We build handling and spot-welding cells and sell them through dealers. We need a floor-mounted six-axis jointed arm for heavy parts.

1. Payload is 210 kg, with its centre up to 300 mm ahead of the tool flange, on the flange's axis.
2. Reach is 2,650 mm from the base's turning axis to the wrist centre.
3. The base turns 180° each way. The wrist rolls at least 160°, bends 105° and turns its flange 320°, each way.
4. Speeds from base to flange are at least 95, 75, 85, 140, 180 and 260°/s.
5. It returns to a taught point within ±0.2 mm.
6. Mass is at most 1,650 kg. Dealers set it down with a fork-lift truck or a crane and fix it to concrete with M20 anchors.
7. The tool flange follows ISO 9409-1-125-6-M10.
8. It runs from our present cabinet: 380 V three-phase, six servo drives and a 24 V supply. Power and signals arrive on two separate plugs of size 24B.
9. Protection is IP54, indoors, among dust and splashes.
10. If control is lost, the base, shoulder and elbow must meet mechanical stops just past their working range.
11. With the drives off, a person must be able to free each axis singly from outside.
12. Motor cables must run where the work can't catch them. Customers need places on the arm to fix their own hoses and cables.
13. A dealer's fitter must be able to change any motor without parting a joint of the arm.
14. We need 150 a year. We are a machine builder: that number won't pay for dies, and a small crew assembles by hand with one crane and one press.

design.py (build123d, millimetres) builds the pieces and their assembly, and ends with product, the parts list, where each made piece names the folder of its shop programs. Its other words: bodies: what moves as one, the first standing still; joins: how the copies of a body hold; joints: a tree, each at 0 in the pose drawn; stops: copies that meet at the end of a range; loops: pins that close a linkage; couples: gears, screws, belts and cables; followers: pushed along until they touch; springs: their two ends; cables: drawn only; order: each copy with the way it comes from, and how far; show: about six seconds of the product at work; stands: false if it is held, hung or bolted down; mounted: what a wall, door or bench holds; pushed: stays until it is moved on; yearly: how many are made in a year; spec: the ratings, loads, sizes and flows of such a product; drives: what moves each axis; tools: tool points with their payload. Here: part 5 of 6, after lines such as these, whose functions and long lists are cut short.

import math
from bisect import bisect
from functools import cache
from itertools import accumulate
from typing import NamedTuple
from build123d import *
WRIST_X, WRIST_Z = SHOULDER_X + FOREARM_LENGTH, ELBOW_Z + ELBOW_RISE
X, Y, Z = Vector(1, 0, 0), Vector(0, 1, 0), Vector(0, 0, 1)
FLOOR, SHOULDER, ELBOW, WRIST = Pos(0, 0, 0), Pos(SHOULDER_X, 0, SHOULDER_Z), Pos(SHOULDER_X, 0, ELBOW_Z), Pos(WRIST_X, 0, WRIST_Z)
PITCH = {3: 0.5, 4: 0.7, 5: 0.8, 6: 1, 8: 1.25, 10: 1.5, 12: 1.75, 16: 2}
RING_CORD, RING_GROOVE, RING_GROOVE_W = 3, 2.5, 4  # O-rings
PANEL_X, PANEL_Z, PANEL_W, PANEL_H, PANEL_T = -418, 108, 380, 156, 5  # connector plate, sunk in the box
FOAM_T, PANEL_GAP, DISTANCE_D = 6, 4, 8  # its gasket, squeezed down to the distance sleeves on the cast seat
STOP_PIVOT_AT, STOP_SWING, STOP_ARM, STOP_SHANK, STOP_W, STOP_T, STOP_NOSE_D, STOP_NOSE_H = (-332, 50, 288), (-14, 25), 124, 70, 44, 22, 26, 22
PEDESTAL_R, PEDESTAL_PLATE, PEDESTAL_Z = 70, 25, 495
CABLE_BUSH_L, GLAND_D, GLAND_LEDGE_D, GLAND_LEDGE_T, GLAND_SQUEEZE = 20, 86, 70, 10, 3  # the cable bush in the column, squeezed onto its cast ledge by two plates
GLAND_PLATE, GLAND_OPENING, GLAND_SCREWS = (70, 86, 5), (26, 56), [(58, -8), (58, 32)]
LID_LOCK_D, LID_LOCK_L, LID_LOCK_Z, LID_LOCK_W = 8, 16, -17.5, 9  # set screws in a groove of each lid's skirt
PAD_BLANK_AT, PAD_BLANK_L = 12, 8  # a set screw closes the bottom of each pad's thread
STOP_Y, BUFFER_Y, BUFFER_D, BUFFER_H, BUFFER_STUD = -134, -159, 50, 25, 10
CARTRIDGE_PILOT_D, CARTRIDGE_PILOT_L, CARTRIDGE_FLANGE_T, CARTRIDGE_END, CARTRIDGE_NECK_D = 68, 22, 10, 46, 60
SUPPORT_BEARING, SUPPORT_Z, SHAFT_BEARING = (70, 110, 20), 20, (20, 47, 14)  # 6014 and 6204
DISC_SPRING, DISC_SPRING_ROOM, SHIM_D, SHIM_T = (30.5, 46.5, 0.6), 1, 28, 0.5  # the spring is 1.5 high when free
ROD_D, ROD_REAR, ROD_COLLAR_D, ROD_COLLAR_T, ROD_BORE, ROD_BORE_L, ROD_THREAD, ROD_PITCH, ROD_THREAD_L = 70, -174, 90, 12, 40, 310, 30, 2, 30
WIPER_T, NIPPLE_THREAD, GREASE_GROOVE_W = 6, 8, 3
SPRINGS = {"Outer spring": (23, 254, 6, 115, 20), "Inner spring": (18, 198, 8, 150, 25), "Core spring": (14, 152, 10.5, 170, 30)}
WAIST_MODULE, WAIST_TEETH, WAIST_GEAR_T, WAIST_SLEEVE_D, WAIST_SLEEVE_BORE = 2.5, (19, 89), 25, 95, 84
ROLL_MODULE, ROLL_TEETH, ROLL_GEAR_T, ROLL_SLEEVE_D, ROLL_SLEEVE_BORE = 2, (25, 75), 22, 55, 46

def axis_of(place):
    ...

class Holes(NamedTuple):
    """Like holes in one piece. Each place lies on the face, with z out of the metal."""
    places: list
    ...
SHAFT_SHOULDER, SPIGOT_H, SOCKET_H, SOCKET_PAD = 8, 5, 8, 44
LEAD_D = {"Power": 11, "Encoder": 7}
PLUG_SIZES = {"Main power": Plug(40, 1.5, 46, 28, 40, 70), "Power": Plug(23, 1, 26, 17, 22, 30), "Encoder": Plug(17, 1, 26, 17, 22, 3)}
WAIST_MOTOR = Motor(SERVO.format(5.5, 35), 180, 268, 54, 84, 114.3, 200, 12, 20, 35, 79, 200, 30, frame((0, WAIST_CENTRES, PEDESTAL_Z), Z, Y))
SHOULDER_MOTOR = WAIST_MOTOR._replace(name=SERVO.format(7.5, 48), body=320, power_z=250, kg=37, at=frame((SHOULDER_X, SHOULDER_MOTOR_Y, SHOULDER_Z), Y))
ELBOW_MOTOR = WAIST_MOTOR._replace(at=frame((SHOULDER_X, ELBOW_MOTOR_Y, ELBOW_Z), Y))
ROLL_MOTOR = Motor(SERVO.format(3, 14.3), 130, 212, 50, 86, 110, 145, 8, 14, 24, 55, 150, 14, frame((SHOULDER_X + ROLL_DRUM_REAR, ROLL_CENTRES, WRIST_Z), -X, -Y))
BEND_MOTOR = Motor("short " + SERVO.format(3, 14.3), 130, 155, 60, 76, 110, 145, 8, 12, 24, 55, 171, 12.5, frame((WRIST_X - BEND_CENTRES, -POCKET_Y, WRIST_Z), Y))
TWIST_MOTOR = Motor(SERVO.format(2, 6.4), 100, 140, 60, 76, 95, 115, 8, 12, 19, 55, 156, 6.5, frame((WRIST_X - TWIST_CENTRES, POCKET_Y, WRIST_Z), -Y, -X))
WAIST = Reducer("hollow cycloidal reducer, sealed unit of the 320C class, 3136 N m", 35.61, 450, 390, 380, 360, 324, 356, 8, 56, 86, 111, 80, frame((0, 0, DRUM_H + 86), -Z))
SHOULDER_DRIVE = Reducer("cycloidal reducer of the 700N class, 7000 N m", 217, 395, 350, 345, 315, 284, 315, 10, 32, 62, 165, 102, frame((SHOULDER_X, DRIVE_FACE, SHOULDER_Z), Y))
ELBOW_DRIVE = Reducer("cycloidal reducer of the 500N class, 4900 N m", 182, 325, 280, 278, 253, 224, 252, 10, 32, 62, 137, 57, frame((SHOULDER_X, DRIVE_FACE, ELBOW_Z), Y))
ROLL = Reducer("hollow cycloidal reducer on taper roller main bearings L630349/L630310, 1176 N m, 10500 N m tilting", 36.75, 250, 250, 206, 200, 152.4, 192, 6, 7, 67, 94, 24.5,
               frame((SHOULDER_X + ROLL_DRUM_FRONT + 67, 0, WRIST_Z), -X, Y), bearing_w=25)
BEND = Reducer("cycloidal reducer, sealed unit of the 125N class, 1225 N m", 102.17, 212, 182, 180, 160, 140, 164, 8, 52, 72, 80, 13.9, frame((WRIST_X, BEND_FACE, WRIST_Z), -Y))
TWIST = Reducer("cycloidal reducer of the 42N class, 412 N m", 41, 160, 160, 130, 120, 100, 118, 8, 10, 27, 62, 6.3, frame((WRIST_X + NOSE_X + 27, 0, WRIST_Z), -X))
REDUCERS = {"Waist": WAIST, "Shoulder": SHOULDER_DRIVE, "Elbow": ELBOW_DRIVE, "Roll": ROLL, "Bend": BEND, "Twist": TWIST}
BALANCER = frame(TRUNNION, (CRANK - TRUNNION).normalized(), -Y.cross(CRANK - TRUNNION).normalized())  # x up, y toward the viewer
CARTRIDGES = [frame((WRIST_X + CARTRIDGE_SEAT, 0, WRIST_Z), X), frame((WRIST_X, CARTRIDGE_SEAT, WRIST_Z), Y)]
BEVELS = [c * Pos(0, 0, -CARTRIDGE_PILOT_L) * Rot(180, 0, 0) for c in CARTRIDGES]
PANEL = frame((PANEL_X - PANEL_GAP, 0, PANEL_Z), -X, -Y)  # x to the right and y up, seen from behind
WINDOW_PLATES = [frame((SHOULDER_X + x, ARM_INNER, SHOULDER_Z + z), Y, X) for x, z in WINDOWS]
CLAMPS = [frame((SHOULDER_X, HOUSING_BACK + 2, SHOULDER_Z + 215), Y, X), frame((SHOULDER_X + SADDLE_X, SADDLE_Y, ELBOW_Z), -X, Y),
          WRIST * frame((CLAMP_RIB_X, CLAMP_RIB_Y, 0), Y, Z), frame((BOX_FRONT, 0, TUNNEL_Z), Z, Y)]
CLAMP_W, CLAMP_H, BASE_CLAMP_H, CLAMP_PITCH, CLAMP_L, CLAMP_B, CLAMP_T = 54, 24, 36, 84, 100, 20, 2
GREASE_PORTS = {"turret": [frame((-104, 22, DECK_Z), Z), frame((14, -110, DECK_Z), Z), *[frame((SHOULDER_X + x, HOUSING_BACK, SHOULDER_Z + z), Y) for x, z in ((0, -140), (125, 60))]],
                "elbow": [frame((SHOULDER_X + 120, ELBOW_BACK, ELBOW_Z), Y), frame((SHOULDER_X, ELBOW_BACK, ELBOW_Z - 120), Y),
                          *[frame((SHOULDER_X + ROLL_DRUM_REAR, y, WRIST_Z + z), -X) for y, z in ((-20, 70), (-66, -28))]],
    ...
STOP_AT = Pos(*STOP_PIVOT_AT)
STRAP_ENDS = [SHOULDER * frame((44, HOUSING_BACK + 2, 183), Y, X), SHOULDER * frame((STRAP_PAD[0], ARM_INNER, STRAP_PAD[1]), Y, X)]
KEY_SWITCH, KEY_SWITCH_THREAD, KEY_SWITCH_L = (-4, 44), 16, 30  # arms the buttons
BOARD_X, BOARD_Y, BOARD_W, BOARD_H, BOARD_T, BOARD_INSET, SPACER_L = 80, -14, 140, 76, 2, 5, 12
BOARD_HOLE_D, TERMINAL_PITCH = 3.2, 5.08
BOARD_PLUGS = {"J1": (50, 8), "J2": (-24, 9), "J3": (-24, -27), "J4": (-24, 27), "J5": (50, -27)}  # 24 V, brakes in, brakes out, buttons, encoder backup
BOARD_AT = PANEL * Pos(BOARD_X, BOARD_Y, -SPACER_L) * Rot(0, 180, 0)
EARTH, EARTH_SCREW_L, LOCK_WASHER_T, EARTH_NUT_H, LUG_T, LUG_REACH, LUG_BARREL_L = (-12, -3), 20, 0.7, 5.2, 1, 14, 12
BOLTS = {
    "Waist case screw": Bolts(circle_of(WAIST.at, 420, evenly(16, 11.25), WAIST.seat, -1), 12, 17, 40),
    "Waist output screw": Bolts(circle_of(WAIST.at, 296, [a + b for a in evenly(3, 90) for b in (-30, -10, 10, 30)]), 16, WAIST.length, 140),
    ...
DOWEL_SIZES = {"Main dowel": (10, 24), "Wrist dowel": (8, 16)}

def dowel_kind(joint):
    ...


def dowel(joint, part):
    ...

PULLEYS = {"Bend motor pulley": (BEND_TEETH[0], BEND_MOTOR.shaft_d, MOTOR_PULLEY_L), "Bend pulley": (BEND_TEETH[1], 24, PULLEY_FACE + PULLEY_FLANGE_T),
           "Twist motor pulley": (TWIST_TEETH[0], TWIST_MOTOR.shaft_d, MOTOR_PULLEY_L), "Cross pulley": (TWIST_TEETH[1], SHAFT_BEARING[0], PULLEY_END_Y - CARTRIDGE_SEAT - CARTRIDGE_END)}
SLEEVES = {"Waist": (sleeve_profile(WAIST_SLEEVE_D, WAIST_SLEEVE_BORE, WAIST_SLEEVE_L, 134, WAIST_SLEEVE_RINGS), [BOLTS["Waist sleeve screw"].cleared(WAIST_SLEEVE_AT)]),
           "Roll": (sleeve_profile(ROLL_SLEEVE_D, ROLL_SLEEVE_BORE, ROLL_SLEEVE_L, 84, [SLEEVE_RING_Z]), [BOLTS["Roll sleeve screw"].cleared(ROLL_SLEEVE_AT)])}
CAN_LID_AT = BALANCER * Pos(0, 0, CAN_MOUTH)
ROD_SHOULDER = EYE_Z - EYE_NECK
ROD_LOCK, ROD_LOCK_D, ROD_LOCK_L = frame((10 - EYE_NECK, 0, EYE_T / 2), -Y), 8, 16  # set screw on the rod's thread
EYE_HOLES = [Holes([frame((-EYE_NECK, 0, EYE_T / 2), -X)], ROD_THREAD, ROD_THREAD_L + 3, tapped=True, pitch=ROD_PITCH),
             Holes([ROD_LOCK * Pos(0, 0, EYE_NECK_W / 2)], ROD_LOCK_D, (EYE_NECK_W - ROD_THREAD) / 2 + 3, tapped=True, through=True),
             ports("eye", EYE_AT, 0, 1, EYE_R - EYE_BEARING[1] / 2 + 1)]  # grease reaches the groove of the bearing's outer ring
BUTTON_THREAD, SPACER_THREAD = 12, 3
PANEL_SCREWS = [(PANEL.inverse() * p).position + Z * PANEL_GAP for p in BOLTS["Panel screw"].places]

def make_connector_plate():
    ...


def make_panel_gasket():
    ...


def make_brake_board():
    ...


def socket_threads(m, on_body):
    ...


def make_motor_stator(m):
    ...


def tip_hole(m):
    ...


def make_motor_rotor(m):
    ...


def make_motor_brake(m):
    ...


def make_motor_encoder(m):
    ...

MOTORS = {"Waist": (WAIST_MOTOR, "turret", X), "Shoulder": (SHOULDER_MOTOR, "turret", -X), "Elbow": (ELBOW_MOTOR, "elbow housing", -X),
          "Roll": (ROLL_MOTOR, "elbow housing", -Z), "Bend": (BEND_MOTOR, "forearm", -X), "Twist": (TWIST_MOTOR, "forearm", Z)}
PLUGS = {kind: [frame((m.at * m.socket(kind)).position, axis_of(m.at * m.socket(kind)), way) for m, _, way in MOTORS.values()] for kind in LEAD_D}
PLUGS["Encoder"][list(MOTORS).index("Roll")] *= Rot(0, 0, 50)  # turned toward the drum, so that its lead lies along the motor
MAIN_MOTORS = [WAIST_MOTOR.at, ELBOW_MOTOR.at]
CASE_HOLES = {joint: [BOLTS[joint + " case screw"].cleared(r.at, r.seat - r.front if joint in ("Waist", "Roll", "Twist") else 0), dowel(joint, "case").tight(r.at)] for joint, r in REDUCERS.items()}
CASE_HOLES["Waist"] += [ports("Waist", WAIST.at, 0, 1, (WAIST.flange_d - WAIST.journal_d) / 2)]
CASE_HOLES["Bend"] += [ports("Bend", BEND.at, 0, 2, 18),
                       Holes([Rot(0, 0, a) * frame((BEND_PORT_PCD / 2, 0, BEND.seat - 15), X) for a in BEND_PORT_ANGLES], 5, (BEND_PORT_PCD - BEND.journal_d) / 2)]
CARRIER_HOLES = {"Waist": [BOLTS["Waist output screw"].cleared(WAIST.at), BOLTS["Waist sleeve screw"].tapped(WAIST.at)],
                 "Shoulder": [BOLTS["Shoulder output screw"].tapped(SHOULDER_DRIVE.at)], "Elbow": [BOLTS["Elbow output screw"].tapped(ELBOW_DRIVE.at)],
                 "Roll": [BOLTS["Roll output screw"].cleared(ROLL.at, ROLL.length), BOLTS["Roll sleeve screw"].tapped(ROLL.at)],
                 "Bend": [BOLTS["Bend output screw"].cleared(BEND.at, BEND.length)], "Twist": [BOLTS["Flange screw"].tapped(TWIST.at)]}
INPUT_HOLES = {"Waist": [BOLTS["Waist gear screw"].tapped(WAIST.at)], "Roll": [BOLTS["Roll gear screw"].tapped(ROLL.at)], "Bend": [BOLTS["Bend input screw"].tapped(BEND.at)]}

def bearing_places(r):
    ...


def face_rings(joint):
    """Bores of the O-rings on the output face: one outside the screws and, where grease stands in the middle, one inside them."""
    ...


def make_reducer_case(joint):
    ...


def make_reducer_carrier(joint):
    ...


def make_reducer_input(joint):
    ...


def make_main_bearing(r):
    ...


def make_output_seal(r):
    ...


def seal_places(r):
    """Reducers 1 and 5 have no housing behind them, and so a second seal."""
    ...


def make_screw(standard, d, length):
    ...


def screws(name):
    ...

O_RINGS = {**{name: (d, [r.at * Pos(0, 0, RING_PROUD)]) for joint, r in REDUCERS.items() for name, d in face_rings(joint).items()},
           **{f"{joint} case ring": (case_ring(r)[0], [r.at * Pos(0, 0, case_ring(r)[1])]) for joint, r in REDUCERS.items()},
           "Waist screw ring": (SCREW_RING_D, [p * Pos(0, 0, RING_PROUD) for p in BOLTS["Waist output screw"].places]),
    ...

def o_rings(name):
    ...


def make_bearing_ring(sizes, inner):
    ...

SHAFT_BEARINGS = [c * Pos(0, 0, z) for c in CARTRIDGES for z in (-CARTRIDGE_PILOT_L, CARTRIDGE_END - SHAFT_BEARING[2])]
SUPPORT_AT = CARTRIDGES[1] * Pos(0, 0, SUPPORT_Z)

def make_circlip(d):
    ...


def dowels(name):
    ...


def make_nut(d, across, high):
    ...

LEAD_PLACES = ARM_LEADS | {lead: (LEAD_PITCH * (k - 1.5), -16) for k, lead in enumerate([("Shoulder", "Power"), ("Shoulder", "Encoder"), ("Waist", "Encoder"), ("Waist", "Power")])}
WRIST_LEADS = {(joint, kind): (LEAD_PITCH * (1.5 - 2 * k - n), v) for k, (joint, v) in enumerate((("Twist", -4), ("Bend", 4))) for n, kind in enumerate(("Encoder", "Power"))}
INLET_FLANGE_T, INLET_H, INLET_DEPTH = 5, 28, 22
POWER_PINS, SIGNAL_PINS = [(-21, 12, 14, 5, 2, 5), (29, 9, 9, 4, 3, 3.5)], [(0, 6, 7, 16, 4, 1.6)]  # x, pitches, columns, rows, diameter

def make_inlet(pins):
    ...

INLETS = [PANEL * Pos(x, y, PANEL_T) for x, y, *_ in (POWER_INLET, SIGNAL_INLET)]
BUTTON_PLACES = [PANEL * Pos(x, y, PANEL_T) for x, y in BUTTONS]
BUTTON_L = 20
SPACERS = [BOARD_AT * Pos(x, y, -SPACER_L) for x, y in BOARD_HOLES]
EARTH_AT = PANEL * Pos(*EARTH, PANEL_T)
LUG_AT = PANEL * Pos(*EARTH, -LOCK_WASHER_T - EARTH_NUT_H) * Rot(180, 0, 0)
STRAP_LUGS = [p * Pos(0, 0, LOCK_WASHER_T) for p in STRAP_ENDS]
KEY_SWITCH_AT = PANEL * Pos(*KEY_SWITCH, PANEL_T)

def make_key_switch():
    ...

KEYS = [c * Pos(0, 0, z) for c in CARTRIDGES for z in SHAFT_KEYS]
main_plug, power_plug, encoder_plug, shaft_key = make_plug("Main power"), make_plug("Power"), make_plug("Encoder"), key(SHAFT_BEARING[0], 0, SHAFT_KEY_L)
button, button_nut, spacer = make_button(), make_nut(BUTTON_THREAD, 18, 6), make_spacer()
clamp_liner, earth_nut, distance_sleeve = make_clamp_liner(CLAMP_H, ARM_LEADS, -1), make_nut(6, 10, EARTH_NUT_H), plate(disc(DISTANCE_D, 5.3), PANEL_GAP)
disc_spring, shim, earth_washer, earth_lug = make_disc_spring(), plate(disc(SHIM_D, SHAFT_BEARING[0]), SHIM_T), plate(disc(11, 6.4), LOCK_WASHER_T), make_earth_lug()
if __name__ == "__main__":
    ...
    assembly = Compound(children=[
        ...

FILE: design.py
        *[p * shim for p in BEVELS],  # Gear shim
        *[p * Pos(0, 0, CARTRIDGE_END - SHAFT_BEARING[2] - DISC_SPRING_ROOM) * disc_spring for p in CARTRIDGES],  # Disc spring
        *[p * shaft_key for p in KEYS],  # Shaft key
        *[p * make_bearing_ring(SHAFT_BEARING, True) for p in SHAFT_BEARINGS],  # Shaft bearing inner ring
        *[p * make_bearing_ring(SHAFT_BEARING, False) for p in SHAFT_BEARINGS],  # Shaft bearing outer ring
        SUPPORT_AT * make_bearing_ring(SUPPORT_BEARING, True),  # Support bearing inner ring-1
        SUPPORT_AT * make_bearing_ring(SUPPORT_BEARING, False),  # Support bearing outer ring-1
        SUPPORT_AT * Pos(0, 0, SUPPORT_BEARING[2]) * make_circlip(SUPPORT_BEARING[0]),  # Circlip-1
        *[p * make_motor_stator(WAIST_MOTOR) for p in MAIN_MOTORS],  # Main motor stator
        *[p * make_motor_rotor(WAIST_MOTOR) for p in MAIN_MOTORS],  # Main motor rotor
        *[p * make_motor_brake(WAIST_MOTOR) for p in MAIN_MOTORS],  # Main motor brake
        *[p * make_motor_encoder(WAIST_MOTOR) for p in MAIN_MOTORS],  # Main motor encoder
        SHOULDER_MOTOR.at * make_motor_stator(SHOULDER_MOTOR),  # Shoulder motor stator-1
        SHOULDER_MOTOR.at * make_motor_rotor(SHOULDER_MOTOR),  # Shoulder motor rotor-1
        SHOULDER_MOTOR.at * make_motor_brake(SHOULDER_MOTOR),  # Shoulder motor brake-1
        SHOULDER_MOTOR.at * make_motor_encoder(SHOULDER_MOTOR),  # Shoulder motor encoder-1
        ROLL_MOTOR.at * make_motor_stator(ROLL_MOTOR),  # Roll motor stator-1

        ROLL_MOTOR.at * make_motor_rotor(ROLL_MOTOR),  # Roll motor rotor-1
        ROLL_MOTOR.at * make_motor_brake(ROLL_MOTOR),  # Roll motor brake-1
        ROLL_MOTOR.at * make_motor_encoder(ROLL_MOTOR),  # Roll motor encoder-1
        BEND_MOTOR.at * make_motor_stator(BEND_MOTOR),  # Bend motor stator-1
        BEND_MOTOR.at * make_motor_rotor(BEND_MOTOR),  # Bend motor rotor-1
        BEND_MOTOR.at * make_motor_brake(BEND_MOTOR),  # Bend motor brake-1
        BEND_MOTOR.at * make_motor_encoder(BEND_MOTOR),  # Bend motor encoder-1
        TWIST_MOTOR.at * make_motor_stator(TWIST_MOTOR),  # Twist motor stator-1
        TWIST_MOTOR.at * make_motor_rotor(TWIST_MOTOR),  # Twist motor rotor-1
        TWIST_MOTOR.at * make_motor_brake(TWIST_MOTOR),  # Twist motor brake-1
        TWIST_MOTOR.at * make_motor_encoder(TWIST_MOTOR),  # Twist motor encoder-1
        *[p * main_plug for p in PLUGS["Power"][:3]],  # Main power plug
        *[p * power_plug for p in PLUGS["Power"][3:]],  # Power plug
        *[p * encoder_plug for p in PLUGS["Encoder"]],  # Encoder plug
        WAIST.at * make_reducer_case("Waist"),  # Waist reducer case-1
        WAIST.at * make_reducer_carrier("Waist"),  # Waist reducer carrier-1
        WAIST.at * make_reducer_input("Waist"),  # Waist reducer input-1
        *[p * make_main_bearing(WAIST) for p in bearing_places(WAIST)],  # Waist main bearing
        *[p * make_output_seal(WAIST) for p in seal_places(WAIST)],  # Waist output seal
        SHOULDER_DRIVE.at * make_reducer_case("Shoulder"),  # Shoulder reducer case-1
        SHOULDER_DRIVE.at * make_reducer_carrier("Shoulder"),  # Shoulder reducer carrier-1
        SHOULDER_DRIVE.at * make_reducer_input("Shoulder"),  # Shoulder reducer input-1
        *[p * make_main_bearing(SHOULDER_DRIVE) for p in bearing_places(SHOULDER_DRIVE)],  # Shoulder main bearing
        *[p * make_output_seal(SHOULDER_DRIVE) for p in seal_places(SHOULDER_DRIVE)],  # Shoulder output seal
        ELBOW_DRIVE.at * make_reducer_case("Elbow"),  # Elbow reducer case-1
        ELBOW_DRIVE.at * make_reducer_carrier("Elbow"),  # Elbow reducer carrier-1
        ELBOW_DRIVE.at * make_reducer_input("Elbow"),  # Elbow reducer input-1
        *[p * make_main_bearing(ELBOW_DRIVE) for p in bearing_places(ELBOW_DRIVE)],  # Elbow main bearing
        *[p * make_output_seal(ELBOW_DRIVE) for p in seal_places(ELBOW_DRIVE)],  # Elbow output seal
        ROLL.at * make_reducer_case("Roll"),  # Roll reducer case-1
        ROLL.at * make_reducer_carrier("Roll"),  # Roll reducer carrier-1
        ROLL.at * make_reducer_input("Roll"),  # Roll reducer input-1
        *[p * make_main_bearing(ROLL) for p in bearing_places(ROLL)],  # Roll main bearing
        *[p * make_output_seal(ROLL) for p in seal_places(ROLL)],  # Roll output seal
        BEND.at * make_reducer_case("Bend"),  # Bend reducer case-1
        BEND.at * make_reducer_carrier("Bend"),  # Bend reducer carrier-1
        BEND.at * make_reducer_input("Bend"),  # Bend reducer input-1
        *[p * make_main_bearing(BEND) for p in bearing_places(BEND)],  # Bend main bearing
        *[p * make_output_seal(BEND) for p in seal_places(BEND)],  # Bend output seal
        TWIST.at * make_reducer_case("Twist"),  # Twist reducer case-1
        TWIST.at * make_reducer_carrier("Twist"),  # Twist reducer carrier-1
        TWIST.at * make_reducer_input("Twist"),  # Twist reducer input-1
        *[p * make_main_bearing(TWIST) for p in bearing_places(TWIST)],  # Twist main bearing
        *[p * make_output_seal(TWIST) for p in seal_places(TWIST)],  # Twist output seal
        *dowels("Main dowel"),  # Main dowel
        *dowels("Wrist dowel"),  # Wrist dowel
        PANEL * make_connector_plate(),  # Connector plate-1
        PANEL * Pos(0, 0, -(FOAM_T + PANEL_GAP) / 2) * make_panel_gasket(),  # Panel gasket-1
        *[p * distance_sleeve for p in BOLTS["Panel screw"].places + BOLTS["Throat screw"].places],  # Distance sleeve
        INLETS[0] * make_inlet(POWER_PINS),  # Power inlet-1
        INLETS[1] * make_inlet(SIGNAL_PINS),  # Signal inlet-1
        *[p * button for p in BUTTON_PLACES],  # Brake button
        *[p * Pos(0, 0, -PANEL_T - 6) * button_nut for p in BUTTON_PLACES],  # Button nut
        KEY_SWITCH_AT * make_key_switch(),  # Key switch-1
        KEY_SWITCH_AT * Pos(0, 0, -PANEL_T - 4) * make_nut(KEY_SWITCH_THREAD, 20, 4),  # Key switch nut-1
        *[p * spacer for p in SPACERS],  # Spacer
        BOARD_AT * make_brake_board(),  # Brake board-1
        EARTH_AT * make_screw("ISO4762", 6, EARTH_SCREW_L),  # Earth screw-1
        *[p * earth_washer for p in (EARTH_AT * Pos(0, 0, -PANEL_T - LOCK_WASHER_T), *STRAP_ENDS)],  # Earth washer
        *[LUG_AT * Pos(0, 0, z) * earth_nut for z in (-EARTH_NUT_H, LUG_T)],  # Earth nut
        *[p * earth_lug for p in (LUG_AT, *STRAP_LUGS)],  # Earth lug
        *o_rings("Waist face ring"),  # Waist face ring
        *o_rings("Waist case ring"),  # Waist case ring
        *o_rings("Waist screw ring"),  # Waist screw ring
        *o_rings("Shoulder face ring"),  # Shoulder face ring
        *o_rings("Shoulder case ring"),  # Shoulder case ring
        *o_rings("Elbow face ring"),  # Elbow face ring
        *o_rings("Elbow case ring"),  # Elbow case ring
        *o_rings("Roll face ring"),  # Roll face ring
        *o_rings("Roll case ring"),  # Roll case ring
        *o_rings("Bend face ring"),  # Bend face ring
        *o_rings("Bend case ring"),  # Bend case ring
        *o_rings("Twist face ring"),  # Twist face ring
        *o_rings("Twist case ring"),  # Twist case ring
        *o_rings("Shoulder centre ring"),  # Shoulder centre ring
        *o_rings("Elbow centre ring"),  # Elbow centre ring
        *o_rings("Roll centre ring"),  # Roll centre ring
        *o_rings("Bend centre ring"),  # Bend centre ring
        *o_rings("Twist centre ring"),  # Twist centre ring
        *o_rings("Main motor ring"),  # Main motor ring
        *o_rings("Roll motor ring"),  # Roll motor ring
        *o_rings("Waist sleeve ring"),  # Waist sleeve ring
        *o_rings("Roll sleeve ring"),  # Roll sleeve ring
        *o_rings("Cartridge ring"),  # Cartridge ring
        *o_rings("Support face ring"),  # Support face ring
        *o_rings("Cap ring"),  # Cap ring
        *o_rings("Shoulder lid ring"),  # Shoulder lid ring
        *o_rings("Elbow lid ring"),  # Elbow lid ring
        *screws("Waist case screw"),  # Waist case screw
        *screws("Waist output screw"),  # Waist output screw
        *screws("Waist gear screw"),  # Waist gear screw
        *screws("Waist sleeve screw"),  # Waist sleeve screw
        *screws("Waist motor screw"),  # Waist motor screw
        *screws("Waist pinion screw"),  # Waist pinion screw
        *screws("Stop screw"),  # Stop screw
        *screws("Shoulder case screw"),  # Shoulder case screw
        *screws("Shoulder output screw"),  # Shoulder output screw
        *screws("Shoulder motor screw"),  # Shoulder motor screw
        *screws("Shoulder input screw"),  # Shoulder input screw
        *screws("Elbow case screw"),  # Elbow case screw
        *screws("Elbow output screw"),  # Elbow output screw
        *screws("Elbow motor screw"),  # Elbow motor screw
        *screws("Elbow input screw"),  # Elbow input screw
        *screws("Roll case screw"),  # Roll case screw
        *screws("Roll output screw"),  # Roll output screw
        *screws("Roll gear screw"),  # Roll gear screw
        *screws("Roll sleeve screw"),  # Roll sleeve screw
        *screws("Roll motor screw"),  # Roll motor screw
        *screws("Roll pinion screw"),  # Roll pinion screw
        *screws("Bend case screw"),  # Bend case screw
        *screws("Bend output screw"),  # Bend output screw
        *screws("Bend motor screw"),  # Bend motor screw
        *screws("Bend plate screw"),  # Bend plate screw
        *screws("Bend pulley screw"),  # Bend pulley screw
        *screws("Bend input screw"),  # Bend input screw
        *screws("Twist case screw"),  # Twist case screw
        *screws("Twist motor screw"),  # Twist motor screw
        *screws("Twist plate screw"),  # Twist plate screw
        *screws("Twist pulley screw"),  # Twist pulley screw
        *screws("Twist input screw"),  # Twist input screw
        *screws("Cross pulley screw"),  # Cross pulley screw
        *screws("Bevel screw"),  # Bevel screw
        *screws("Cartridge screw"),  # Cartridge screw
        *screws("Support screw"),  # Support screw
        *screws("Flange screw"),  # Flange screw
        *screws("Cover front screw"),  # Cover front screw
        *screws("Cover rear screw"),  # Cover rear screw
        *screws("Far cover screw"),  # Far cover screw
        *screws("Throat screw"),  # Throat screw
        *screws("Can screw"),  # Can screw
        *screws("Trunnion screw"),  # Trunnion screw
        *screws("Crank screw"),  # Crank screw
        *screws("Gland screw"),  # Gland screw
        *screws("Window screw"),  # Window screw
        *screws("Clamp screw"),  # Clamp screw
        *screws("Bottom screw"),  # Bottom screw
        *screws("Panel screw"),  # Panel screw
        *screws("Inlet screw"),  # Inlet screw
        *screws("Board screw"),  # Board screw
        *screws("Strap screw"),  # Strap screw
    ])


# ======================================================================== harness
# Supply, from the cabinet through the two inlets at the rear of the base:
#   400 V three-phase from one drive to each motor (power inlet), rated and peak: axes 1 and 3 21 and 52 A and axis 2 26 and 65 A, on 70 A contacts
#     and M40 plugs; axes 4 and 5 9 and 26 A and axis 6 6 and 18 A, on 40 A contacts and M23 plugs. Each has its own 11 mm lead of ETFE cores:
#     three phases and earth (4 mm2 to axes 1 to 3, else 2.5) and the brake pair. The jackets end at the inlet: the 18 phases take its contacts,
#     the earth cores its earth terminals, and the brake pairs run on uncut to the board.
#   24 V, 1.1 A from each of the cabinet's six brake contacts (signal inlet), through the board's diodes into the brake pairs. Each coil is quenched
#     at 38 V by a diode and a suppressor in series, so that the brake closes at once.
#   24 V, 8 A (signal inlet) through the key switch to the board's 10 A fuse. With the key turned, a button feeds one brake while it is held.
#   5 V, 0.15 A from each drive to its encoder (signal inlet), by a 7 mm lead with the data pair, the winding thermistor and the
#     backup from the board's 3.6 V lithium cell.
#   The stop buttons act on the cabinet's contactors, which cut all six drives and drop the brakes. Earth: M6 stud on the connector plate,
#     each motor's earth core for the link that carries it, and a 6 mm2 strap from the turret to the lower arm.
# All leads are robot torsion cable for 360 degrees a metre, held at both ends of each stretch that twists and laid with 10 of slack:
#   axis 1 from the base's clamp to the gland on the column, 600 and 300 degrees a metre; axis 4 from the sleeve bush to the forearm's clamp, 580 and 319.
LOWER_WINDOW, UPPER_WINDOW = (w.position for w in WINDOW_PLATES)
TURRET_CLAMP, ELBOW_CLAMP, BASE_CLAMP = ((c * Pos(0, 0, h - CLAMP_H / 2)).position for c, h in ((CLAMPS[0], CLAMP_H), (CLAMPS[1], CLAMP_H), (CLAMPS[3], BASE_CLAMP_H)))
# stretches of the harness: link, point, direction, and the direction across it
SERVICE_LOOP = [("base", (-340, -25, 150), -Y, -X), ("base", (-340, -100, 150), -Y, -X), ("base", (-340, -149, 101), -Z, -X), ("base", (-340, -100, 52), Y, -X),
                ("base", (-340, -62, 52), Y, -X)]  # lets the connector plate come out 250 while it is wired
THROUGH_WAIST = [*SERVICE_LOOP, ("base", BASE_CLAMP - X * 14, X, Y), ("base", BASE_CLAMP + X * 22, X, Y), ("base", (-110, 0, 70), X, Y), ("base", (0, 0, 185), Z, Y),
                 ("turret", (0, 0, PEDESTAL_Z - CABLE_BUSH_L - 4), Z, Y), ("turret", (0, 0, PEDESTAL_Z + GLAND_PLATE[2] + 2), Z, Y),
                 ("turret", (72, 33, 580), (1, 0.9, 0.5), (-1, 1, 0)), ("turret", (138, 90, 650), (0.15, 0.1, 1), (-1, 1, 0))]
UP_THE_ARM = [("turret", (152, 70, 785), (0.35, -0.2, 1), (-1, 0.3, 0)), ("turret", TURRET_CLAMP - Z * 16, Z, -X), ("turret", TURRET_CLAMP + Z * 40, Z, -X),
              *[("lower arm", LOWER_WINDOW + Vector(point), way, -X) for point, way in (  # a free loop for the swing of axis 2
                  ((-10, 215, 130), Z), ((0, 145, 205), -Y), ((0, 75, 130), -Z), ((0, 72, 65), -Z), ((0, 10, 0), -Y), ((0, -6, 0), -Y), ((0, -85, 85), Z))],
              *[("lower arm", UPPER_WINDOW + Vector(point), way, -X) for point, way in (  # and one for axis 3
                  ((0, -80, -80), Z), ((0, -6, 0), Y), ((0, 10, 0), Y), ((0, 75, -60), (0, 0.2, -1)), ((-10, 150, -125), Y), ((-35, 222, -45), (-0.35, 0, 1)))],
              ("elbow housing", ELBOW_CLAMP - Z * 40, Z, -Y), ("elbow housing", ELBOW_CLAMP + Z * 40, Z, -Y)]
THROUGH_ROLL = [("elbow housing", (238, 42, 2006), (1, -0.2, 0.25), -Y), ("elbow housing", (319, 12, 2071), (0.15, -0.1, 1), -Y), ("elbow housing", (386, 12, WRIST_Z), X, -Y),
                ("elbow housing", (412, 12, WRIST_Z), X, -Y)]
HARNESS = {"Waist": THROUGH_WAIST, "Shoulder": THROUGH_WAIST, "Elbow": THROUGH_WAIST + UP_THE_ARM, "Roll": THROUGH_WAIST + UP_THE_ARM,
           "Bend": THROUGH_WAIST + UP_THE_ARM + THROUGH_ROLL, "Twist": THROUGH_WAIST + UP_THE_ARM + THROUGH_ROLL}
# the last turn of each lead before its plug: point and direction
LAST_TURNS = {("Waist", "Power"): [((112, 190, 715), (-0.3, 1, 0.1))], ("Waist", "Encoder"): [((125, 150, 760), (0, 0.5, 1))],
              ("Shoulder", "Power"): [((160, 215, 770), (0, 1, 0.6))], ("Shoulder", "Encoder"): [((160, 320, 745), Y)],
              ("Elbow", "Power"): [((170, 140, 1976), Y)], ("Elbow", "Encoder"): [((165, 240, 1946), Y)],
              ("Roll", "Power"): [((205, 35, 2001), (1, -0.3, 0.8))], ("Roll", "Encoder"): [((212, 62, 1999), (1, 0, 0.9)), ((246, 50, 2053), (0, -0.3, 1)), ((208, 30, 2093), (-1, 0, 0.4))],
              ("Bend", "Power"): [((1140, 40, WRIST_Z + 60), X)], ("Bend", "Encoder"): [((1125, 62, WRIST_Z + 62), (1, 0.25, 0))],
              ("Twist", "Power"): [((1062, 18, WRIST_Z + 42), (1, -0.8, 2))], ("Twist", "Encoder"): [((1062, -26, WRIST_Z + 48), (1, -2.3, 1.8))]}


def at_inlet(joint, kind, y=0):
    return INLETS[kind == "Encoder"] * Pos(16 * (2.5 - list(MOTORS).index(joint)), y, -INLET_DEPTH)


def lead(joint, kind):
    """One motor's power or encoder lead, from its inlet to its plug."""
    k, (u, v) = list(MOTORS).index(joint), LEAD_PLACES[joint, kind]
    points = [["base", at_inlet(joint, kind).position, X]]
    for link, point, way, across in HARNESS[joint]:
        plane = Plane(origin=point, z_dir=way, x_dir=Vector(across) - Vector(way).normalized() * Vector(across).dot(Vector(way).normalized()))
        points.append([link, plane.from_local_coords((u, v, 0)), plane.z_dir])
    if (joint, kind) in WRIST_LEADS:
        u, v = WRIST_LEADS[joint, kind]
        points += [["forearm", (CLAMPS[2] * Pos(u, way * (CLAMP_B / 2 + 2), CLAMP_H / 2 + v)).position, X] for way in (-1, 1)]
    (motor, link, _), plug = MOTORS[joint], PLUGS[kind][k]
    size = PLUG_SIZES[motor.plug(kind)]
    points += [[link, Vector(point), Vector(way).normalized()] for point, way in LAST_TURNS[joint, kind]]
    points.append([link, (plug * Pos(size.outlet_l, 0, size.outlet_z)).position, -Plane(plug).x_dir])
    return {"d": LEAD_D[kind], "finish": "black rubber", "through": points}


def panel_wire(d, colour, start, end):
    """A wire that leaves the back of the connector plate and comes back to it."""
    return {"d": d, "finish": colour + " plastic", "through": [["base", start.position, X], ["base", end.position, -X]]}


def earth_strap():
    """It follows the harness round the loop of axis 2."""
    start, end = ((p * Pos(0, LUG_REACH, LUG_BARREL_L)).position for p in STRAP_LUGS)
    loop = [["lower arm", LOWER_WINDOW + Vector(point), way] for point, way in (((35, 215, 130), Z), ((45, 145, 205), -Y), ((45, 70, 140), -Z))]
    return {"d": 4, "finish": "green plastic", "through": [["turret", start, Y], ["turret", start + Vector(0, 34, 36), Z], ["turret", start + Vector(0, 20, 90), Z], *loop, ["lower arm", end, -Y]]}


on_board = lambda ref, x=0: BOARD_AT * Pos(BOARD_PLUGS[ref][0] + x, BOARD_PLUGS[ref][1], BOARD_T)
on_signal_inlet = lambda x, y: INLETS[1] * Pos(x, y, -INLET_DEPTH)
on_key_switch = lambda way: KEY_SWITCH_AT * Pos(3.5 * way, 0, -KEY_SWITCH_L)
CABLES = [*[lead(joint, kind) for joint in MOTORS for kind in LEAD_D],
          panel_wire(5, "grey", on_signal_inlet(50, -8), on_board("J2")), panel_wire(3, "grey", on_signal_inlet(44, 12), on_board("J5")),
          *[panel_wire(3, "grey", at_inlet(joint, "Power", -8), on_board("J3", TERMINAL_PITCH * (2 * k - 5))) for k, joint in enumerate(MOTORS)],
          panel_wire(2.5, "red", on_signal_inlet(34, 10), on_key_switch(-1)), panel_wire(2.5, "red", on_key_switch(1), on_board("J1", -TERMINAL_PITCH / 2)),
          panel_wire(2.5, "blue", on_signal_inlet(28, 10), on_board("J1", TERMINAL_PITCH / 2)),
          *[panel_wire(2, colour, p * Pos(2.5 * way, 0, -BUTTON_L), on_board("J4", TERMINAL_PITCH * (5 - 2 * k - way / 2)))
            for k, p in enumerate(BUTTON_PLACES) for colour, way in (("red", 1), ("blue", -1))],
          panel_wire(4, "green", LUG_AT * Pos(0, LUG_REACH, LUG_BARREL_L), INLETS[0] * Pos(-10, 12, -INLET_DEPTH)), earth_strap()]

# ======================================================================== pieces
RED, GREY, DARK = "#d51c1c paint", "#b9babc paint", "#55585a paint"
IRON, LIGHT_ALLOY, BAR_ALLOY, STEEL, TOUGH, GEAR_STEEL, BRONZE = ("ductile iron", "aluminium A356", "aluminium 6061-T6", "structural steel S355", "alloy steel 42CrMo4",
                                                                  "case-hardening steel 16MnCr5", "phosphor bronze")  # the A356 castings leave the foundry solution treated and aged to T6
MADE = {"Base": (IRON, RED), "Turret": (IRON, GREY), "Lower arm": (IRON, RED), "Elbow housing": (IRON, RED), "Forearm": (LIGHT_ALLOY, RED), "Wrist body": (IRON, RED),
        "Side cover": (LIGHT_ALLOY, RED), "Tool flange": (TOUGH, "nickel"), "Shoulder lid": (BAR_ALLOY, RED), "Elbow lid": (BAR_ALLOY, RED),
        "Cover gasket": ("rubber NBR", "black rubber"), "Panel gasket": ("foam", "black rubber"),  # NBR of 50 Shore A; closed-cell EPDM
        "Bottom plate": (STEEL, RED), "Throat plate": (STEEL, RED), "Window plate": (STEEL, RED), "Connector plate": (STEEL, "zinc steel"), "Harness clamp": ("steel DC01", "zinc steel"),
        "Balancer can": (IRON, DARK), "Can lid": (STEEL, DARK), "Guide tube": ("steel C45", "steel"), "Rod": (TOUGH, "chrome"),
        "Piston": (STEEL, "blackened steel"), "Outer spring": ("spring steel", "blackened steel"), "Inner spring": ("spring steel", "blackened steel"), "Rod eye": ("steel C45", GREY),
        "Crank pin": (TOUGH, "blackened steel"), "Pivot bush": (BRONZE, "bronze"), "Trunnion pin": (TOUGH, "blackened steel"), "Trunnion cap": (BAR_ALLOY, GREY),
        "Waist pinion": (GEAR_STEEL, "steel"), "Waist gear": (GEAR_STEEL, "steel"), "Roll pinion": (GEAR_STEEL, "steel"), "Roll gear": (GEAR_STEEL, "steel"),
        "Waist sleeve": ("steel C45", "blackened steel"), "Roll sleeve": ("steel C45", "blackened steel"), "Bend motor plate": (STEEL, "zinc steel"), "Twist motor plate": (STEEL, "zinc steel"),
        **{name: ("aluminium 7075-T6", "aluminium") for name in PULLEYS}, "Pulley cap": (STEEL, "zinc steel"), "End washer": (STEEL, "zinc steel"),
        "Bearing cartridge": ("steel C45", "blackened steel"), "Bevel shaft": (TOUGH, "steel"), "Brake board": ("FR4", "green plastic"),
        "Core spring": ("spring steel", "blackened steel"), "Base clamp": ("steel DC01", "zinc steel"), "Far cover": (LIGHT_ALLOY, RED),
        "Nose cartridge": ("steel C45", "blackened steel"), "Support ring": ("steel C45", "blackened steel"), "Eye sleeve": (TOUGH, "blackened steel"),
        "Throat gasket": ("foam", "black rubber"), "Gland plate": (STEEL, "zinc steel"), "Sleeve liner": ("acetal (POM)", "white plastic"),
        "Stop lever": (TOUGH, "blackened steel"), "Stop pin": (TOUGH, "blackened steel")}


def bought(name, finish, material, grams, *holes, threads=()):
    return {"bought": name, "finish": finish, "material": material, "grams": round(grams, 1), "threads": [*threads, *[t for h in holes if h.tapped for t in h.threads()]]}


def stud(d, pitch, z0, z1, male=True):
    return Holes([Pos(0, 0, z0)], d, z0 - z1, pitch=pitch).threads(male)


def motor_pieces(name, m, colour):
    return {f"{name} motor stator": bought(m.name, colour, "steel", 675 * m.kg, threads=socket_threads(m, True)),
            f"{name} motor rotor": bought(m.name, "steel", "steel", 230 * m.kg, tip_hole(m)),
            f"{name} motor brake": bought(m.name, "blackened steel", "steel", 60 * m.kg),
            f"{name} motor encoder": bought(m.name, colour, "aluminium", 35 * m.kg, threads=socket_threads(m, False))}


def reducer_pieces(joint, r, colour):
    case, carrier, gear = (420, 455, 75) if joint in SLEEVES else (325, 600, 18)  # grams a kilogram
    return {f"{joint} reducer case": bought(r.name, colour, "steel", case * r.kg, *CASE_HOLES[joint]),
            f"{joint} reducer carrier": bought(r.name, "steel", "steel", carrier * r.kg, *CARRIER_HOLES[joint]),
            f"{joint} reducer input": bought(r.name, "steel", "steel", gear * r.kg, *INPUT_HOLES.get(joint, ())),
            f"{joint} main bearing": bought(r.name, "chrome", "steel", round(math.pi / 4 * (r.race_d ** 2 - r.journal_d ** 2) * r.bearing_w * 0.006)),
            f"{joint} output seal": bought(r.name, "black rubber", "rubber FKM", 2 * r.kg)}


PIECES = {name: {"folder": name.lower().replace(" ", "_"), "material": material, "finish": finish} for name, (material, finish) in MADE.items()}
PIECES["Rod"]["threads"] = stud(ROD_THREAD, ROD_PITCH, ROD_SHOULDER + ROD_THREAD_L, ROD_SHOULDER + 5)
PIECES["Rod eye"]["threads"] = EYE_HOLES[0].threads()
for name, m, colour in (("Main", WAIST_MOTOR, "black paint"), ("Shoulder", SHOULDER_MOTOR, "black paint"), ("Roll", ROLL_MOTOR, "#8c8d8f paint"),
                        ("Bend", BEND_MOTOR, "black paint"), ("Twist", TWIST_MOTOR, "black paint")):
    PIECES |= motor_pieces(name, m, colour)
for joint, r in REDUCERS.items():
    PIECES |= reducer_pieces(joint, r, {"Waist": GREY, "Roll": RED, "Twist": "#a9aaac paint"}.get(joint, "blackened steel"))
PIECES |= {name: {"bought": f"{b.standard} M{b.size}x{b.length}"} for name, b in BOLTS.items()}
PIECES |= {name: {"bought": f"ORING {bore_d:g}x{RING_CORD}", "material": "rubber NBR"} for name, (bore_d, _) in O_RINGS.items()}
PIECES |= {f"{name} plug": bought(f"keyed angled {name.split()[-1].lower()} plug M{p.d}x{p.pitch}, {p.amps} A, IP67", "#8c8d8f paint", "zinc", p.d ** 2 / 5, threads=stud(p.d, p.pitch, SOCKET_H, 2, False))
           for name, p in PLUG_SIZES.items()}
PIECES |= {name: {"bought": f"ISO2338 {d}x{length}"} for name, (d, length) in DOWEL_SIZES.items()}
PIECES |= {
    "Shaft bearing inner ring": bought("ball bearing 6204-2RS 20 x 47 x 14", "chrome", "steel", 35),
    "Shaft bearing outer ring": bought("ball bearing 6204-2RS 20 x 47 x 14", "chrome", "steel", 75),
    "Shaft seal": bought("shaft seal DIN 3760 28 x 40 x 7", "black rubber", "rubber FKM", 8),
    "Eye bearing inner ring": bought("sealed spherical roller bearing 2210-2RS 50 x 90 x 28", "chrome", "steel", 450),
    "Eye bearing outer ring": bought("sealed spherical roller bearing 2210-2RS 50 x 90 x 28", "chrome", "steel", 270),
    "Eye circlip": bought("circlip DIN 472 90 x 3", "blackened steel", "spring steel", 38) | {"flexible": True},
    "Support bearing inner ring": bought("ball bearing 6014-2RS 70 x 110 x 20", "chrome", "steel", 220),
    "Support bearing outer ring": bought("ball bearing 6014-2RS 70 x 110 x 20", "chrome", "steel", 400),
    "Circlip": bought("circlip DIN 471 70 x 2.5", "blackened steel", "spring steel", 22) | {"flexible": True},
    "Pinion bearing inner ring": bought("ball bearing 6011-2RS 55 x 90 x 18", "chrome", "steel", 130),
    "Pinion bearing outer ring": bought("ball bearing 6011-2RS 55 x 90 x 18", "chrome", "steel", 260),
    "Pinion circlip": bought("circlip DIN 471 55 x 2", "blackened steel", "spring steel", 12) | {"flexible": True},
    "Disc spring": bought("ball bearing disc spring 46.5 x 30.5 x 0.6", "blackened steel", "spring steel", 4.5) | {"flexible": True},
    "Gear shim": bought("shim ring DIN 988 20 x 28 x 0.5", "steel", "steel", 1.2),
    "Guide ring": bought("flanged bronze bush with graphite plugs 70 x 80 x 20", "bronze", "bronze", 290),
    "Guide bush": bought("flanged bronze bush with graphite plugs 35 x 45 x 40", "bronze", "bronze", 240),
    "Rod wiper": bought("cased rod wiper 70 x 80 x 6", "black rubber", "rubber NBR", 8),
    "Sleeve seal": bought("shaft seal DIN 3760 55 x 70 x 8", "black rubber", "rubber NBR", 18),
    "Mitre gear": bought("hardened mitre gear, module 2.5, 24 teeth, bore 20", "steel", "steel", 330),
    "Shaft key": bought("parallel key DIN 6885 A 6 x 6 x 22", "steel", "steel", 6),
    "Bend belt": bought("timing belt HTD 640-8M-20", "black rubber", "rubber CR", 72),
    "Twist belt": bought("timing belt HTD 936-8M-20", "black rubber", "rubber CR", 105),
    "Grommet": bought("split rubber grommet for eight cables, 72 hole", "black rubber", "rubber NBR", 48),
    "Clamp liner": bought("split rubber cable insert 54 x 24", "black rubber", "rubber NBR", 24),
    "Base clamp liner": bought("split rubber cable insert 54 x 36", "black rubber", "rubber NBR", 35),
    "Wrist clamp liner": bought("split rubber cable insert 54 x 24 for four cables", "black rubber", "rubber NBR", 32),
    "Column bush": bought("split rubber gland insert for an 86 bore", "black rubber", "rubber NBR", 120),
    "Sleeve bush": bought("split rubber cable bush for a 70 bore", "black rubber", "rubber NBR", 80),
    "Distance sleeve": bought("distance sleeve 5.3 x 8 x 4", "zinc steel", "steel", 0.9),

    "Buffer": bought("polyurethane buffer 50 x 25, 90 Shore A, with M10 stud", "black rubber", "TPU", 90, threads=stud(BUFFER_STUD, PITCH[BUFFER_STUD], 0, -12)),
    "Grease plug": bought("taper plug DIN 906 M10x1", "zinc steel", "steel", 4, threads=stud(10, 1, 0, -8)),
    "Access plug": bought("taper plug DIN 906 M10x1", "zinc steel", "steel", 4, threads=stud(10, 1, 0, -8)),
    "Grease nipple": bought("flush grease nipple DIN 3405 A M8x1", "zinc steel", "steel", 3.5, threads=stud(NIPPLE_THREAD, 1, 0, -6)),
    "Breather": bought("flush sintered breather plug M10x1", "bronze", "bronze", 4, threads=stud(10, 1, 0, -8)),
    "Can breather": bought("flush sintered breather plug M27x2", "bronze", "bronze", 48, threads=stud(27, 2, 0, -12)),
    "Power inlet": bought("keyed heavy-duty connector size 24B with flange gasket, 830 V, 10 contacts 70 A and 12 contacts 40 A", "#8c8d8f paint", "aluminium", 420),
    "Signal inlet": bought("keyed heavy-duty connector size 24B with flange gasket, 64 contacts 250 V 10 A", "#8c8d8f paint", "aluminium", 380),
    "Brake button": bought("momentary push button 12 mm with guard collar, IP67, 24 V 3 A", "black plastic", "PA6", 7, threads=stud(BUTTON_THREAD, 1, 0, -14)),
    "Key switch": bought("key switch 16 mm IP65, 24 V 10 A", "chrome", "zinc", 30, threads=stud(KEY_SWITCH_THREAD, 1, 0, -16)),
    "Key switch nut": bought("panel nut M16x1", "brass", "brass", 5, threads=stud(KEY_SWITCH_THREAD, 1, 4, 0, False)),
    "Lid set screw": {"bought": f"ISO4026 M{LID_LOCK_D}x{LID_LOCK_L}"}, "Pad set screw": {"bought": f"ISO4026 M8x{PAD_BLANK_L}"},
    "Rod set screw": {"bought": f"ISO4026 M{ROD_LOCK_D}x{ROD_LOCK_L}"},
    "Button nut": {"bought": f"ISO4035 M{BUTTON_THREAD}x1"},
    "Spacer": bought("hexagon spacer M3 x 12, male and female", "brass", "brass", 2, threads=stud(3, PITCH[3], 0, -PANEL_T) + stud(3, PITCH[3], SPACER_L, SPACER_L - 8, False)),
    "Earth lug": bought("angled ring terminal M6, 6 mm2", "zinc steel", "copper", 4),
    "Earth screw": {"bought": f"ISO4762 M6x{EARTH_SCREW_L}"}, "Earth washer": bought("toothed lock washer DIN 6798 A 6.4", "zinc steel", "spring steel", 0.4), "Earth nut": {"bought": "ISO4032 M6"}}


# ======================================================================== what moves as one
def copies(name, *numbers):
    """Copies of a piece by their numbers; of a screw, all of them if none are given."""
    return [f"{name}-{k}" for k in numbers or (range(1, len(BOLTS[name].places) + 1) if name in BOLTS else [1])]


def each(*names):
    return [c for name in names for c in (copies(name) if isinstance(name, str) else copies(*name))]


def span(name, first, last):
    return (name, *range(first, last + 1))


def motor_part(joint, part):
    return {"Waist": f"Main motor {part}-1", "Elbow": f"Main motor {part}-2"}.get(joint, f"{joint} motor {part}-1")


def motor_unit(joint):
    return [motor_part(joint, part) for part in ("stator", "brake", "encoder", "rotor")]


def motor_plugs(joint):
    k = list(MOTORS).index(joint)
    return each((MOTORS[joint][0].plug("Power") + " plug", k % 3 + 1), ("Encoder plug", k + 1))


def grease_plugs(link):
    links = [name for name, places in GREASE_PORTS.items() for _ in places]
    return [f"Grease plug-{k + 1}" for k, name in enumerate(links) if name == link]


def dowel_copy(joint, part):
    return f"{dowel_kind(joint)}-{2 * (list(REDUCERS).index(joint) % 3) + (1 if part == 'case' else 2)}"


def output_seals(joint):
    return span(f"{joint} output seal", 1, len(seal_places(REDUCERS[joint])))


def strap_end(k):
    return each(("Earth washer", k + 1), ("Earth lug", k + 1), ("Strap screw", k))


def fixed_motor(joint):
    return motor_unit(joint)[:3] + motor_plugs(joint) + each(f"{joint} motor screw")


def case_side(joint):
    return each(f"{joint} reducer case", (f"{joint} main bearing", 1, 2), output_seals(joint), f"{joint} case ring", f"{joint} case screw") + [dowel_copy(joint, "case"), *grease_plugs(joint)]


def output_side(joint):
    return each(f"{joint} reducer carrier", *face_rings(joint), f"{joint} output screw" if joint != "Twist" else "Flange screw") + [dowel_copy(joint, "output")]


def shaft_side(k):
    return each(("Bevel shaft", k), ("Mitre gear", k), ("Gear shim", k), ("Bevel screw", k), ("End washer", 3 + k), ("Shaft key", 2 * k - 1, 2 * k), ("Shaft bearing inner ring", 2 * k - 1, 2 * k))


CARTRIDGE_COPIES = each("Nose cartridge", "Bearing cartridge")
THROAT_SLEEVES = span("Distance sleeve", len(PANEL_SCREWS) + 1, len(PANEL_SCREWS) + 4)
SCREW_RINGS = span("Waist screw ring", 1, len(BOLTS["Waist output screw"].places))
BODIES = {
    "base": each("Base", "Stop pin", "Stop screw") + case_side("Waist"),
    "stop lever": each("Stop lever"),
    "turret": each("Turret", "Waist sleeve", "Waist sleeve screw", ("Waist sleeve ring", 1, 2), ("Main motor ring", 1, 2), ("Trunnion pin", 1, 2), ("Trunnion cap", 1, 2), ("Cap ring", 1, 2), "Trunnion screw",
                   ("Harness clamp", 1), ("Clamp liner", 1), ("Clamp screw", 1, 2), "Column bush", ("Gland plate", 1, 2), "Gland screw", SCREW_RINGS, ("Grease nipple", 1, 2), "Pinion bearing outer ring")
    + grease_plugs("turret") + strap_end(1) + output_side("Waist") + case_side("Shoulder") + fixed_motor("Waist") + fixed_motor("Shoulder"),
    "waist rotor": [motor_part("Waist", "rotor")] + each("Waist pinion", "Waist pinion screw", "Pinion bearing inner ring", "Pinion circlip"),
    "waist gear": each("Waist gear", "Waist gear screw", "Waist reducer input"),
    "shoulder rotor": [motor_part("Shoulder", "rotor")] + each("Shoulder reducer input", "Shoulder input screw"),
    "lower arm": each("Lower arm", "Shoulder lid", "Elbow lid", "Shoulder lid ring", "Elbow lid ring", "Crank pin", "Crank screw", "Eye sleeve", "Eye bearing inner ring",
                      ("Window plate", 1, 2), ("Grommet", 1, 2), "Window screw", span("Buffer", 1, 4), span("Lid set screw", 1, 4), span("Pad set screw", 1, 4), span("Breather", 1, 3))
    + strap_end(2) + output_side("Shoulder") + output_side("Elbow"),
    "balancer can": each("Balancer can", "Can lid", "Can screw", "Guide ring", "Rod wiper", "Guide tube", "Can breather", ("Pivot bush", 1, 2), *SPRINGS),
    "balancer rod": each("Rod", "Piston", "Guide bush", "Rod eye", "Rod set screw", "Eye bearing outer ring", "Eye circlip") + grease_plugs("eye"),
    "elbow housing": each("Elbow housing", "Sleeve seal", "Sleeve bush", ("Main motor ring", 3), "Roll motor ring", ("Harness clamp", 2), ("Clamp liner", 2), ("Clamp screw", 3, 4))
    + grease_plugs("elbow") + case_side("Elbow") + case_side("Roll") + fixed_motor("Elbow") + fixed_motor("Roll"),
    "elbow rotor": [motor_part("Elbow", "rotor")] + each("Elbow reducer input", "Elbow input screw"),
    "roll rotor": [motor_part("Roll", "rotor")] + each("Roll pinion", "Roll pinion screw", ("End washer", 1)),
    "roll gear": each("Roll gear", "Roll gear screw", "Roll reducer input"),
    "forearm": each("Forearm", "Roll sleeve", "Roll sleeve ring", "Roll sleeve screw", "Side cover", "Far cover", ("Cover gasket", 1, 2), "Cover front screw", "Cover rear screw", "Far cover screw", "Throat plate", "Throat screw",
                    "Bend motor plate", "Twist motor plate", "Bend plate screw", "Twist plate screw", "Bend belt", "Twist belt", "Support bearing outer ring", "Support ring", "Support face ring", "Support screw",
                    "Throat gasket", THROAT_SLEEVES, "Sleeve liner", ("Harness clamp", 3), "Wrist clamp liner", ("Clamp screw", 5, 6), ("Access plug", 1, 2), ("Breather", 5))
    + output_side("Roll") + case_side("Bend") + fixed_motor("Bend") + fixed_motor("Twist"),
    "bend rotor": [motor_part("Bend", "rotor")] + each("Bend motor pulley", ("Pulley cap", 1), "Bend pulley screw"),
    "bend input": each("Bend reducer input", "Bend pulley", ("End washer", 2), "Bend input screw"),
    "twist rotor": [motor_part("Twist", "rotor")] + each("Twist motor pulley", ("Pulley cap", 2), "Twist pulley screw"),
    "wrist": each("Wrist body", "Nose cartridge", "Bearing cartridge", "Cartridge screw", span("Shaft bearing outer ring", 1, 4), ("Shaft seal", 1, 2),
                  "Support bearing inner ring", "Circlip", ("Cartridge ring", 1, 2), ("Disc spring", 1, 2))
    + grease_plugs("wrist") + output_side("Bend") + case_side("Twist"),
    "cross shaft": shaft_side(2) + each("Cross pulley", ("End washer", 3), "Cross pulley screw"),
    "twist input": shaft_side(1) + each("Twist reducer input", "Twist input screw"),
    "flange": each("Tool flange") + output_side("Twist")}

JOINS = [[a, b, "press"] for a, b in (
    # the caps are held by the squeeze of their O-rings, and the grommets and the rubber bushes by their own
    *[(f"Grommet-{k}", f"Window plate-{k}") for k in (1, 2)],
    *[(f"Cap ring-{k}", other) for k in (1, 2) for other in (f"Trunnion cap-{k}", "Turret-1")], ("Column bush-1", "Turret-1"), ("Sleeve bush-1", "Elbow housing-1"),
    ("Pivot bush-1", "Balancer can-1"), ("Pivot bush-2", "Balancer can-1"), ("Eye bearing outer ring-1", "Rod eye-1"), ("Eye bearing inner ring-1", "Eye sleeve-1"),
    ("Sleeve liner-1", "Roll sleeve-1"), *[(f"Shaft seal-{k + 1}", cartridge) for k, cartridge in enumerate(CARTRIDGE_COPIES)],
    ("Guide ring-1", "Can lid-1"), ("Rod wiper-1", "Can lid-1"), ("Guide tube-1", "Balancer can-1"), ("Guide bush-1", "Rod-1"), ("Piston-1", "Rod-1"), ("Sleeve seal-1", "Elbow housing-1"),
    ("Support bearing inner ring-1", "Bearing cartridge-1"), ("Pinion bearing inner ring-1", "Waist pinion-1"),
    *[(f"Shaft bearing inner ring-{k + 1}", f"Bevel shaft-{k // 2 + 1}") for k in range(4)],
    *[(dowel_copy(joint, part), f"{joint} reducer {piece}-1") for joint in REDUCERS for part, piece in (("case", "case"), ("output", "carrier"))])]


def hinge(name, on, moves, at, axis, limits=None):
    return {"name": name, "type": "hinge", "on": on, "moves": moves, "at": at.position, "axis": axis} | ({"range": limits} if limits else {})


# The controller keeps each axis in its range by the absolute encoders. Just beyond it axis 1 has its stop lever, and axes 2 and 3 their buffers.
JOINTS = [
    hinge("waist", "base", "turret", WAIST.at, Z, [-180, 180]),
    hinge("shoulder", "turret", "lower arm", SHOULDER_DRIVE.at, -Y, [-75, 50]),
    hinge("elbow", "lower arm", "elbow housing", ELBOW_DRIVE.at, -Y, [-70, 90]),
    hinge("roll", "elbow housing", "forearm", ROLL.at, X, [-185, 185]),
    hinge("bend", "forearm", "wrist", WRIST, -Y, [-120, 120]),
    hinge("twist", "wrist", "flange", TWIST.at, X, [-360, 360]),
    hinge("stop lever", "base", "stop lever", STOP_AT, Z, list(STOP_SWING)),
    hinge("balancer swing", "turret", "balancer can", BALANCER, Y),
    {"name": "balancer stroke", "type": "slide", "on": "balancer can", "moves": "balancer rod", "at": CAN_LID_AT.position, "axis": axis_of(BALANCER), "range": [-4, 196]},
    hinge("waist rotor", "turret", "waist rotor", WAIST_MOTOR.at, Z), hinge("waist gear", "turret", "waist gear", WAIST.at, Z),
    hinge("shoulder rotor", "turret", "shoulder rotor", SHOULDER_MOTOR.at, -Y), hinge("elbow rotor", "elbow housing", "elbow rotor", ELBOW_MOTOR.at, -Y),
    hinge("roll rotor", "elbow housing", "roll rotor", ROLL_MOTOR.at, X), hinge("roll gear", "elbow housing", "roll gear", ROLL.at, X),
    hinge("bend rotor", "forearm", "bend rotor", BEND_MOTOR.at, -Y), hinge("bend input", "forearm", "bend input", BEND.at, -Y),
    hinge("twist rotor", "forearm", "twist rotor", TWIST_MOTOR.at, Y), hinge("cross shaft", "wrist", "cross shaft", CARTRIDGES[1], Y), hinge("twist input", "wrist", "twist input", CARTRIDGES[0], X)]


def through_reducer(joint, follows, ratio=None):
    return {"follows": follows, "drive": joint.lower(), "ratio": ratio or REDUCERS[joint].ratio, "between": each(f"{joint} reducer input", f"{joint} reducer carrier"), "unit": True}


COUPLES = [
    # gear 1 is counted from the turret, which turns with the output; reducer 3 turns its own case
    through_reducer("Waist", "waist gear", WAIST.ratio - 1), through_reducer("Shoulder", "shoulder rotor"), through_reducer("Elbow", "elbow rotor", -ELBOW_DRIVE.ratio),
    through_reducer("Roll", "roll gear"), through_reducer("Bend", "bend input"), through_reducer("Twist", "twist input"),
    {"follows": "waist rotor", "drive": "waist gear", "ratio": -WAIST_TEETH[1] / WAIST_TEETH[0], "between": each("Waist pinion", "Waist gear")},
    {"follows": "roll rotor", "drive": "roll gear", "ratio": -ROLL_TEETH[1] / ROLL_TEETH[0], "between": each("Roll pinion", "Roll gear")},
    {"follows": "cross shaft", "drive": "twist input", "ratio": -1, "between": ["Mitre gear-2", "Mitre gear-1"]},
    {"follows": "bend rotor", "drive": "bend input", "between": each("Bend motor pulley", "Bend pulley"), "belt": "Bend belt-1"},
    {"follows": "twist rotor", "drive": "cross shaft", "between": each("Twist motor pulley", "Cross pulley"), "belt": "Twist belt-1"}]  # a move of axis 5 turns motor 6 too


def drive(joint, rated, peak, speed):
    return {"joint": joint.lower(), "by": [motor_part(joint, "stator"), motor_part(joint, "rotor")], "rated": rated, "peak": peak, "speed": speed, "brake": True}


# Each rating is the lesser of the reducer's and of motor torque x ratio x 0.8; the ratios are 162, 217, 182, 110, 110 and 84.
# Motors 1 to 3 give their rated torque up to 1500 rpm and, for a move, run up to 3000, as at full speed; so does motor 4, while motor 5 turns 3800 and motor 6 4200.
# Axis 2 is asked 11350 N m at full reach, of which the balancer takes 6250; the most that is left to the drive is 6350, near 35 degrees of lean.
# With the load's centre 300 off the flange, axes 4 and 5 are asked 1166 at most. Axes 2 and 3 then reach 6960 and 5100 in their worst poses,
# which their motors hold; axis 3 is then 4 % over the torque at which its reducer's life is rated.
DRIVES = [drive("Waist", 3130, 7800, 110), drive("Shoulder", 7000, 17500, 83), drive("Elbow", 4900, 12250, 99),
          drive("Roll", 1170, 2940, 158), drive("Bend", 1225, 3060, 206), drive("Twist", 410, 1020, 300) | {"with": "bend"}]


# ======================================================================== order of assembly
def put(names, way=None, travel=0):
    return {"put": names} | ({"from": way, "travel": travel} if way is not None else {})


def drive_in(name, first=1, last=0):
    joint = BOLTS[name]
    return put(each(span(name, first, last or len(joint.places))), axis_of(joint.places[first - 1]), joint.length + 2)


def bring_in(name):
    """Screws along the forearm that are set in from above or below, and then driven along their axes."""
    joint = BOLTS[name]
    return [{"put": each((name, k + 1)), "path": [axis_of(p) * (joint.length + 13), Z * math.copysign(80, p.position.Z - WRIST_Z)]} for k, p in enumerate(joint.places)]


def group(name, steps, way=None, travel=0):
    return [{"group": name, "steps": steps}, put(["@" + name], way, travel)]


def plug_steps(link):
    return [put([plug], axis_of(p), 12) for plug, p in zip(grease_plugs(link), GREASE_PORTS.get(link, ()))]


def strap_steps(k):
    washer, lug, _ = strap_end(k)
    return [put([washer], Y, 10), put([lug], Y, 10), drive_in("Strap screw", k, k)]


def reducer_steps(joint):
    way = axis_of(REDUCERS[joint].at)
    return [put(each(f"{joint} reducer case", f"{joint} reducer carrier", f"{joint} reducer input", (f"{joint} main bearing", 1, 2), output_seals(joint))), *plug_steps(joint),
            *[put([dowel_copy(joint, part)], axis_of(dowel(joint, part).place), 15) for part in ("case", "output")],
            put(each(*face_rings(joint)), -way, 20), put(each(f"{joint} case ring")) | {"in_place": "opened"}]


def ringed(copy, *rings):
    return [put([copy]), *[put([ring]) | {"in_place": "opened"} for ring in rings]]


def clamp_steps(k):
    way = axis_of(CLAMPS[k - 1])
    return [put(copies("Clamp liner", k), way, 10), put(copies("Harness clamp", k), way, 30), drive_in("Clamp screw", 2 * k - 1, 2 * k)]
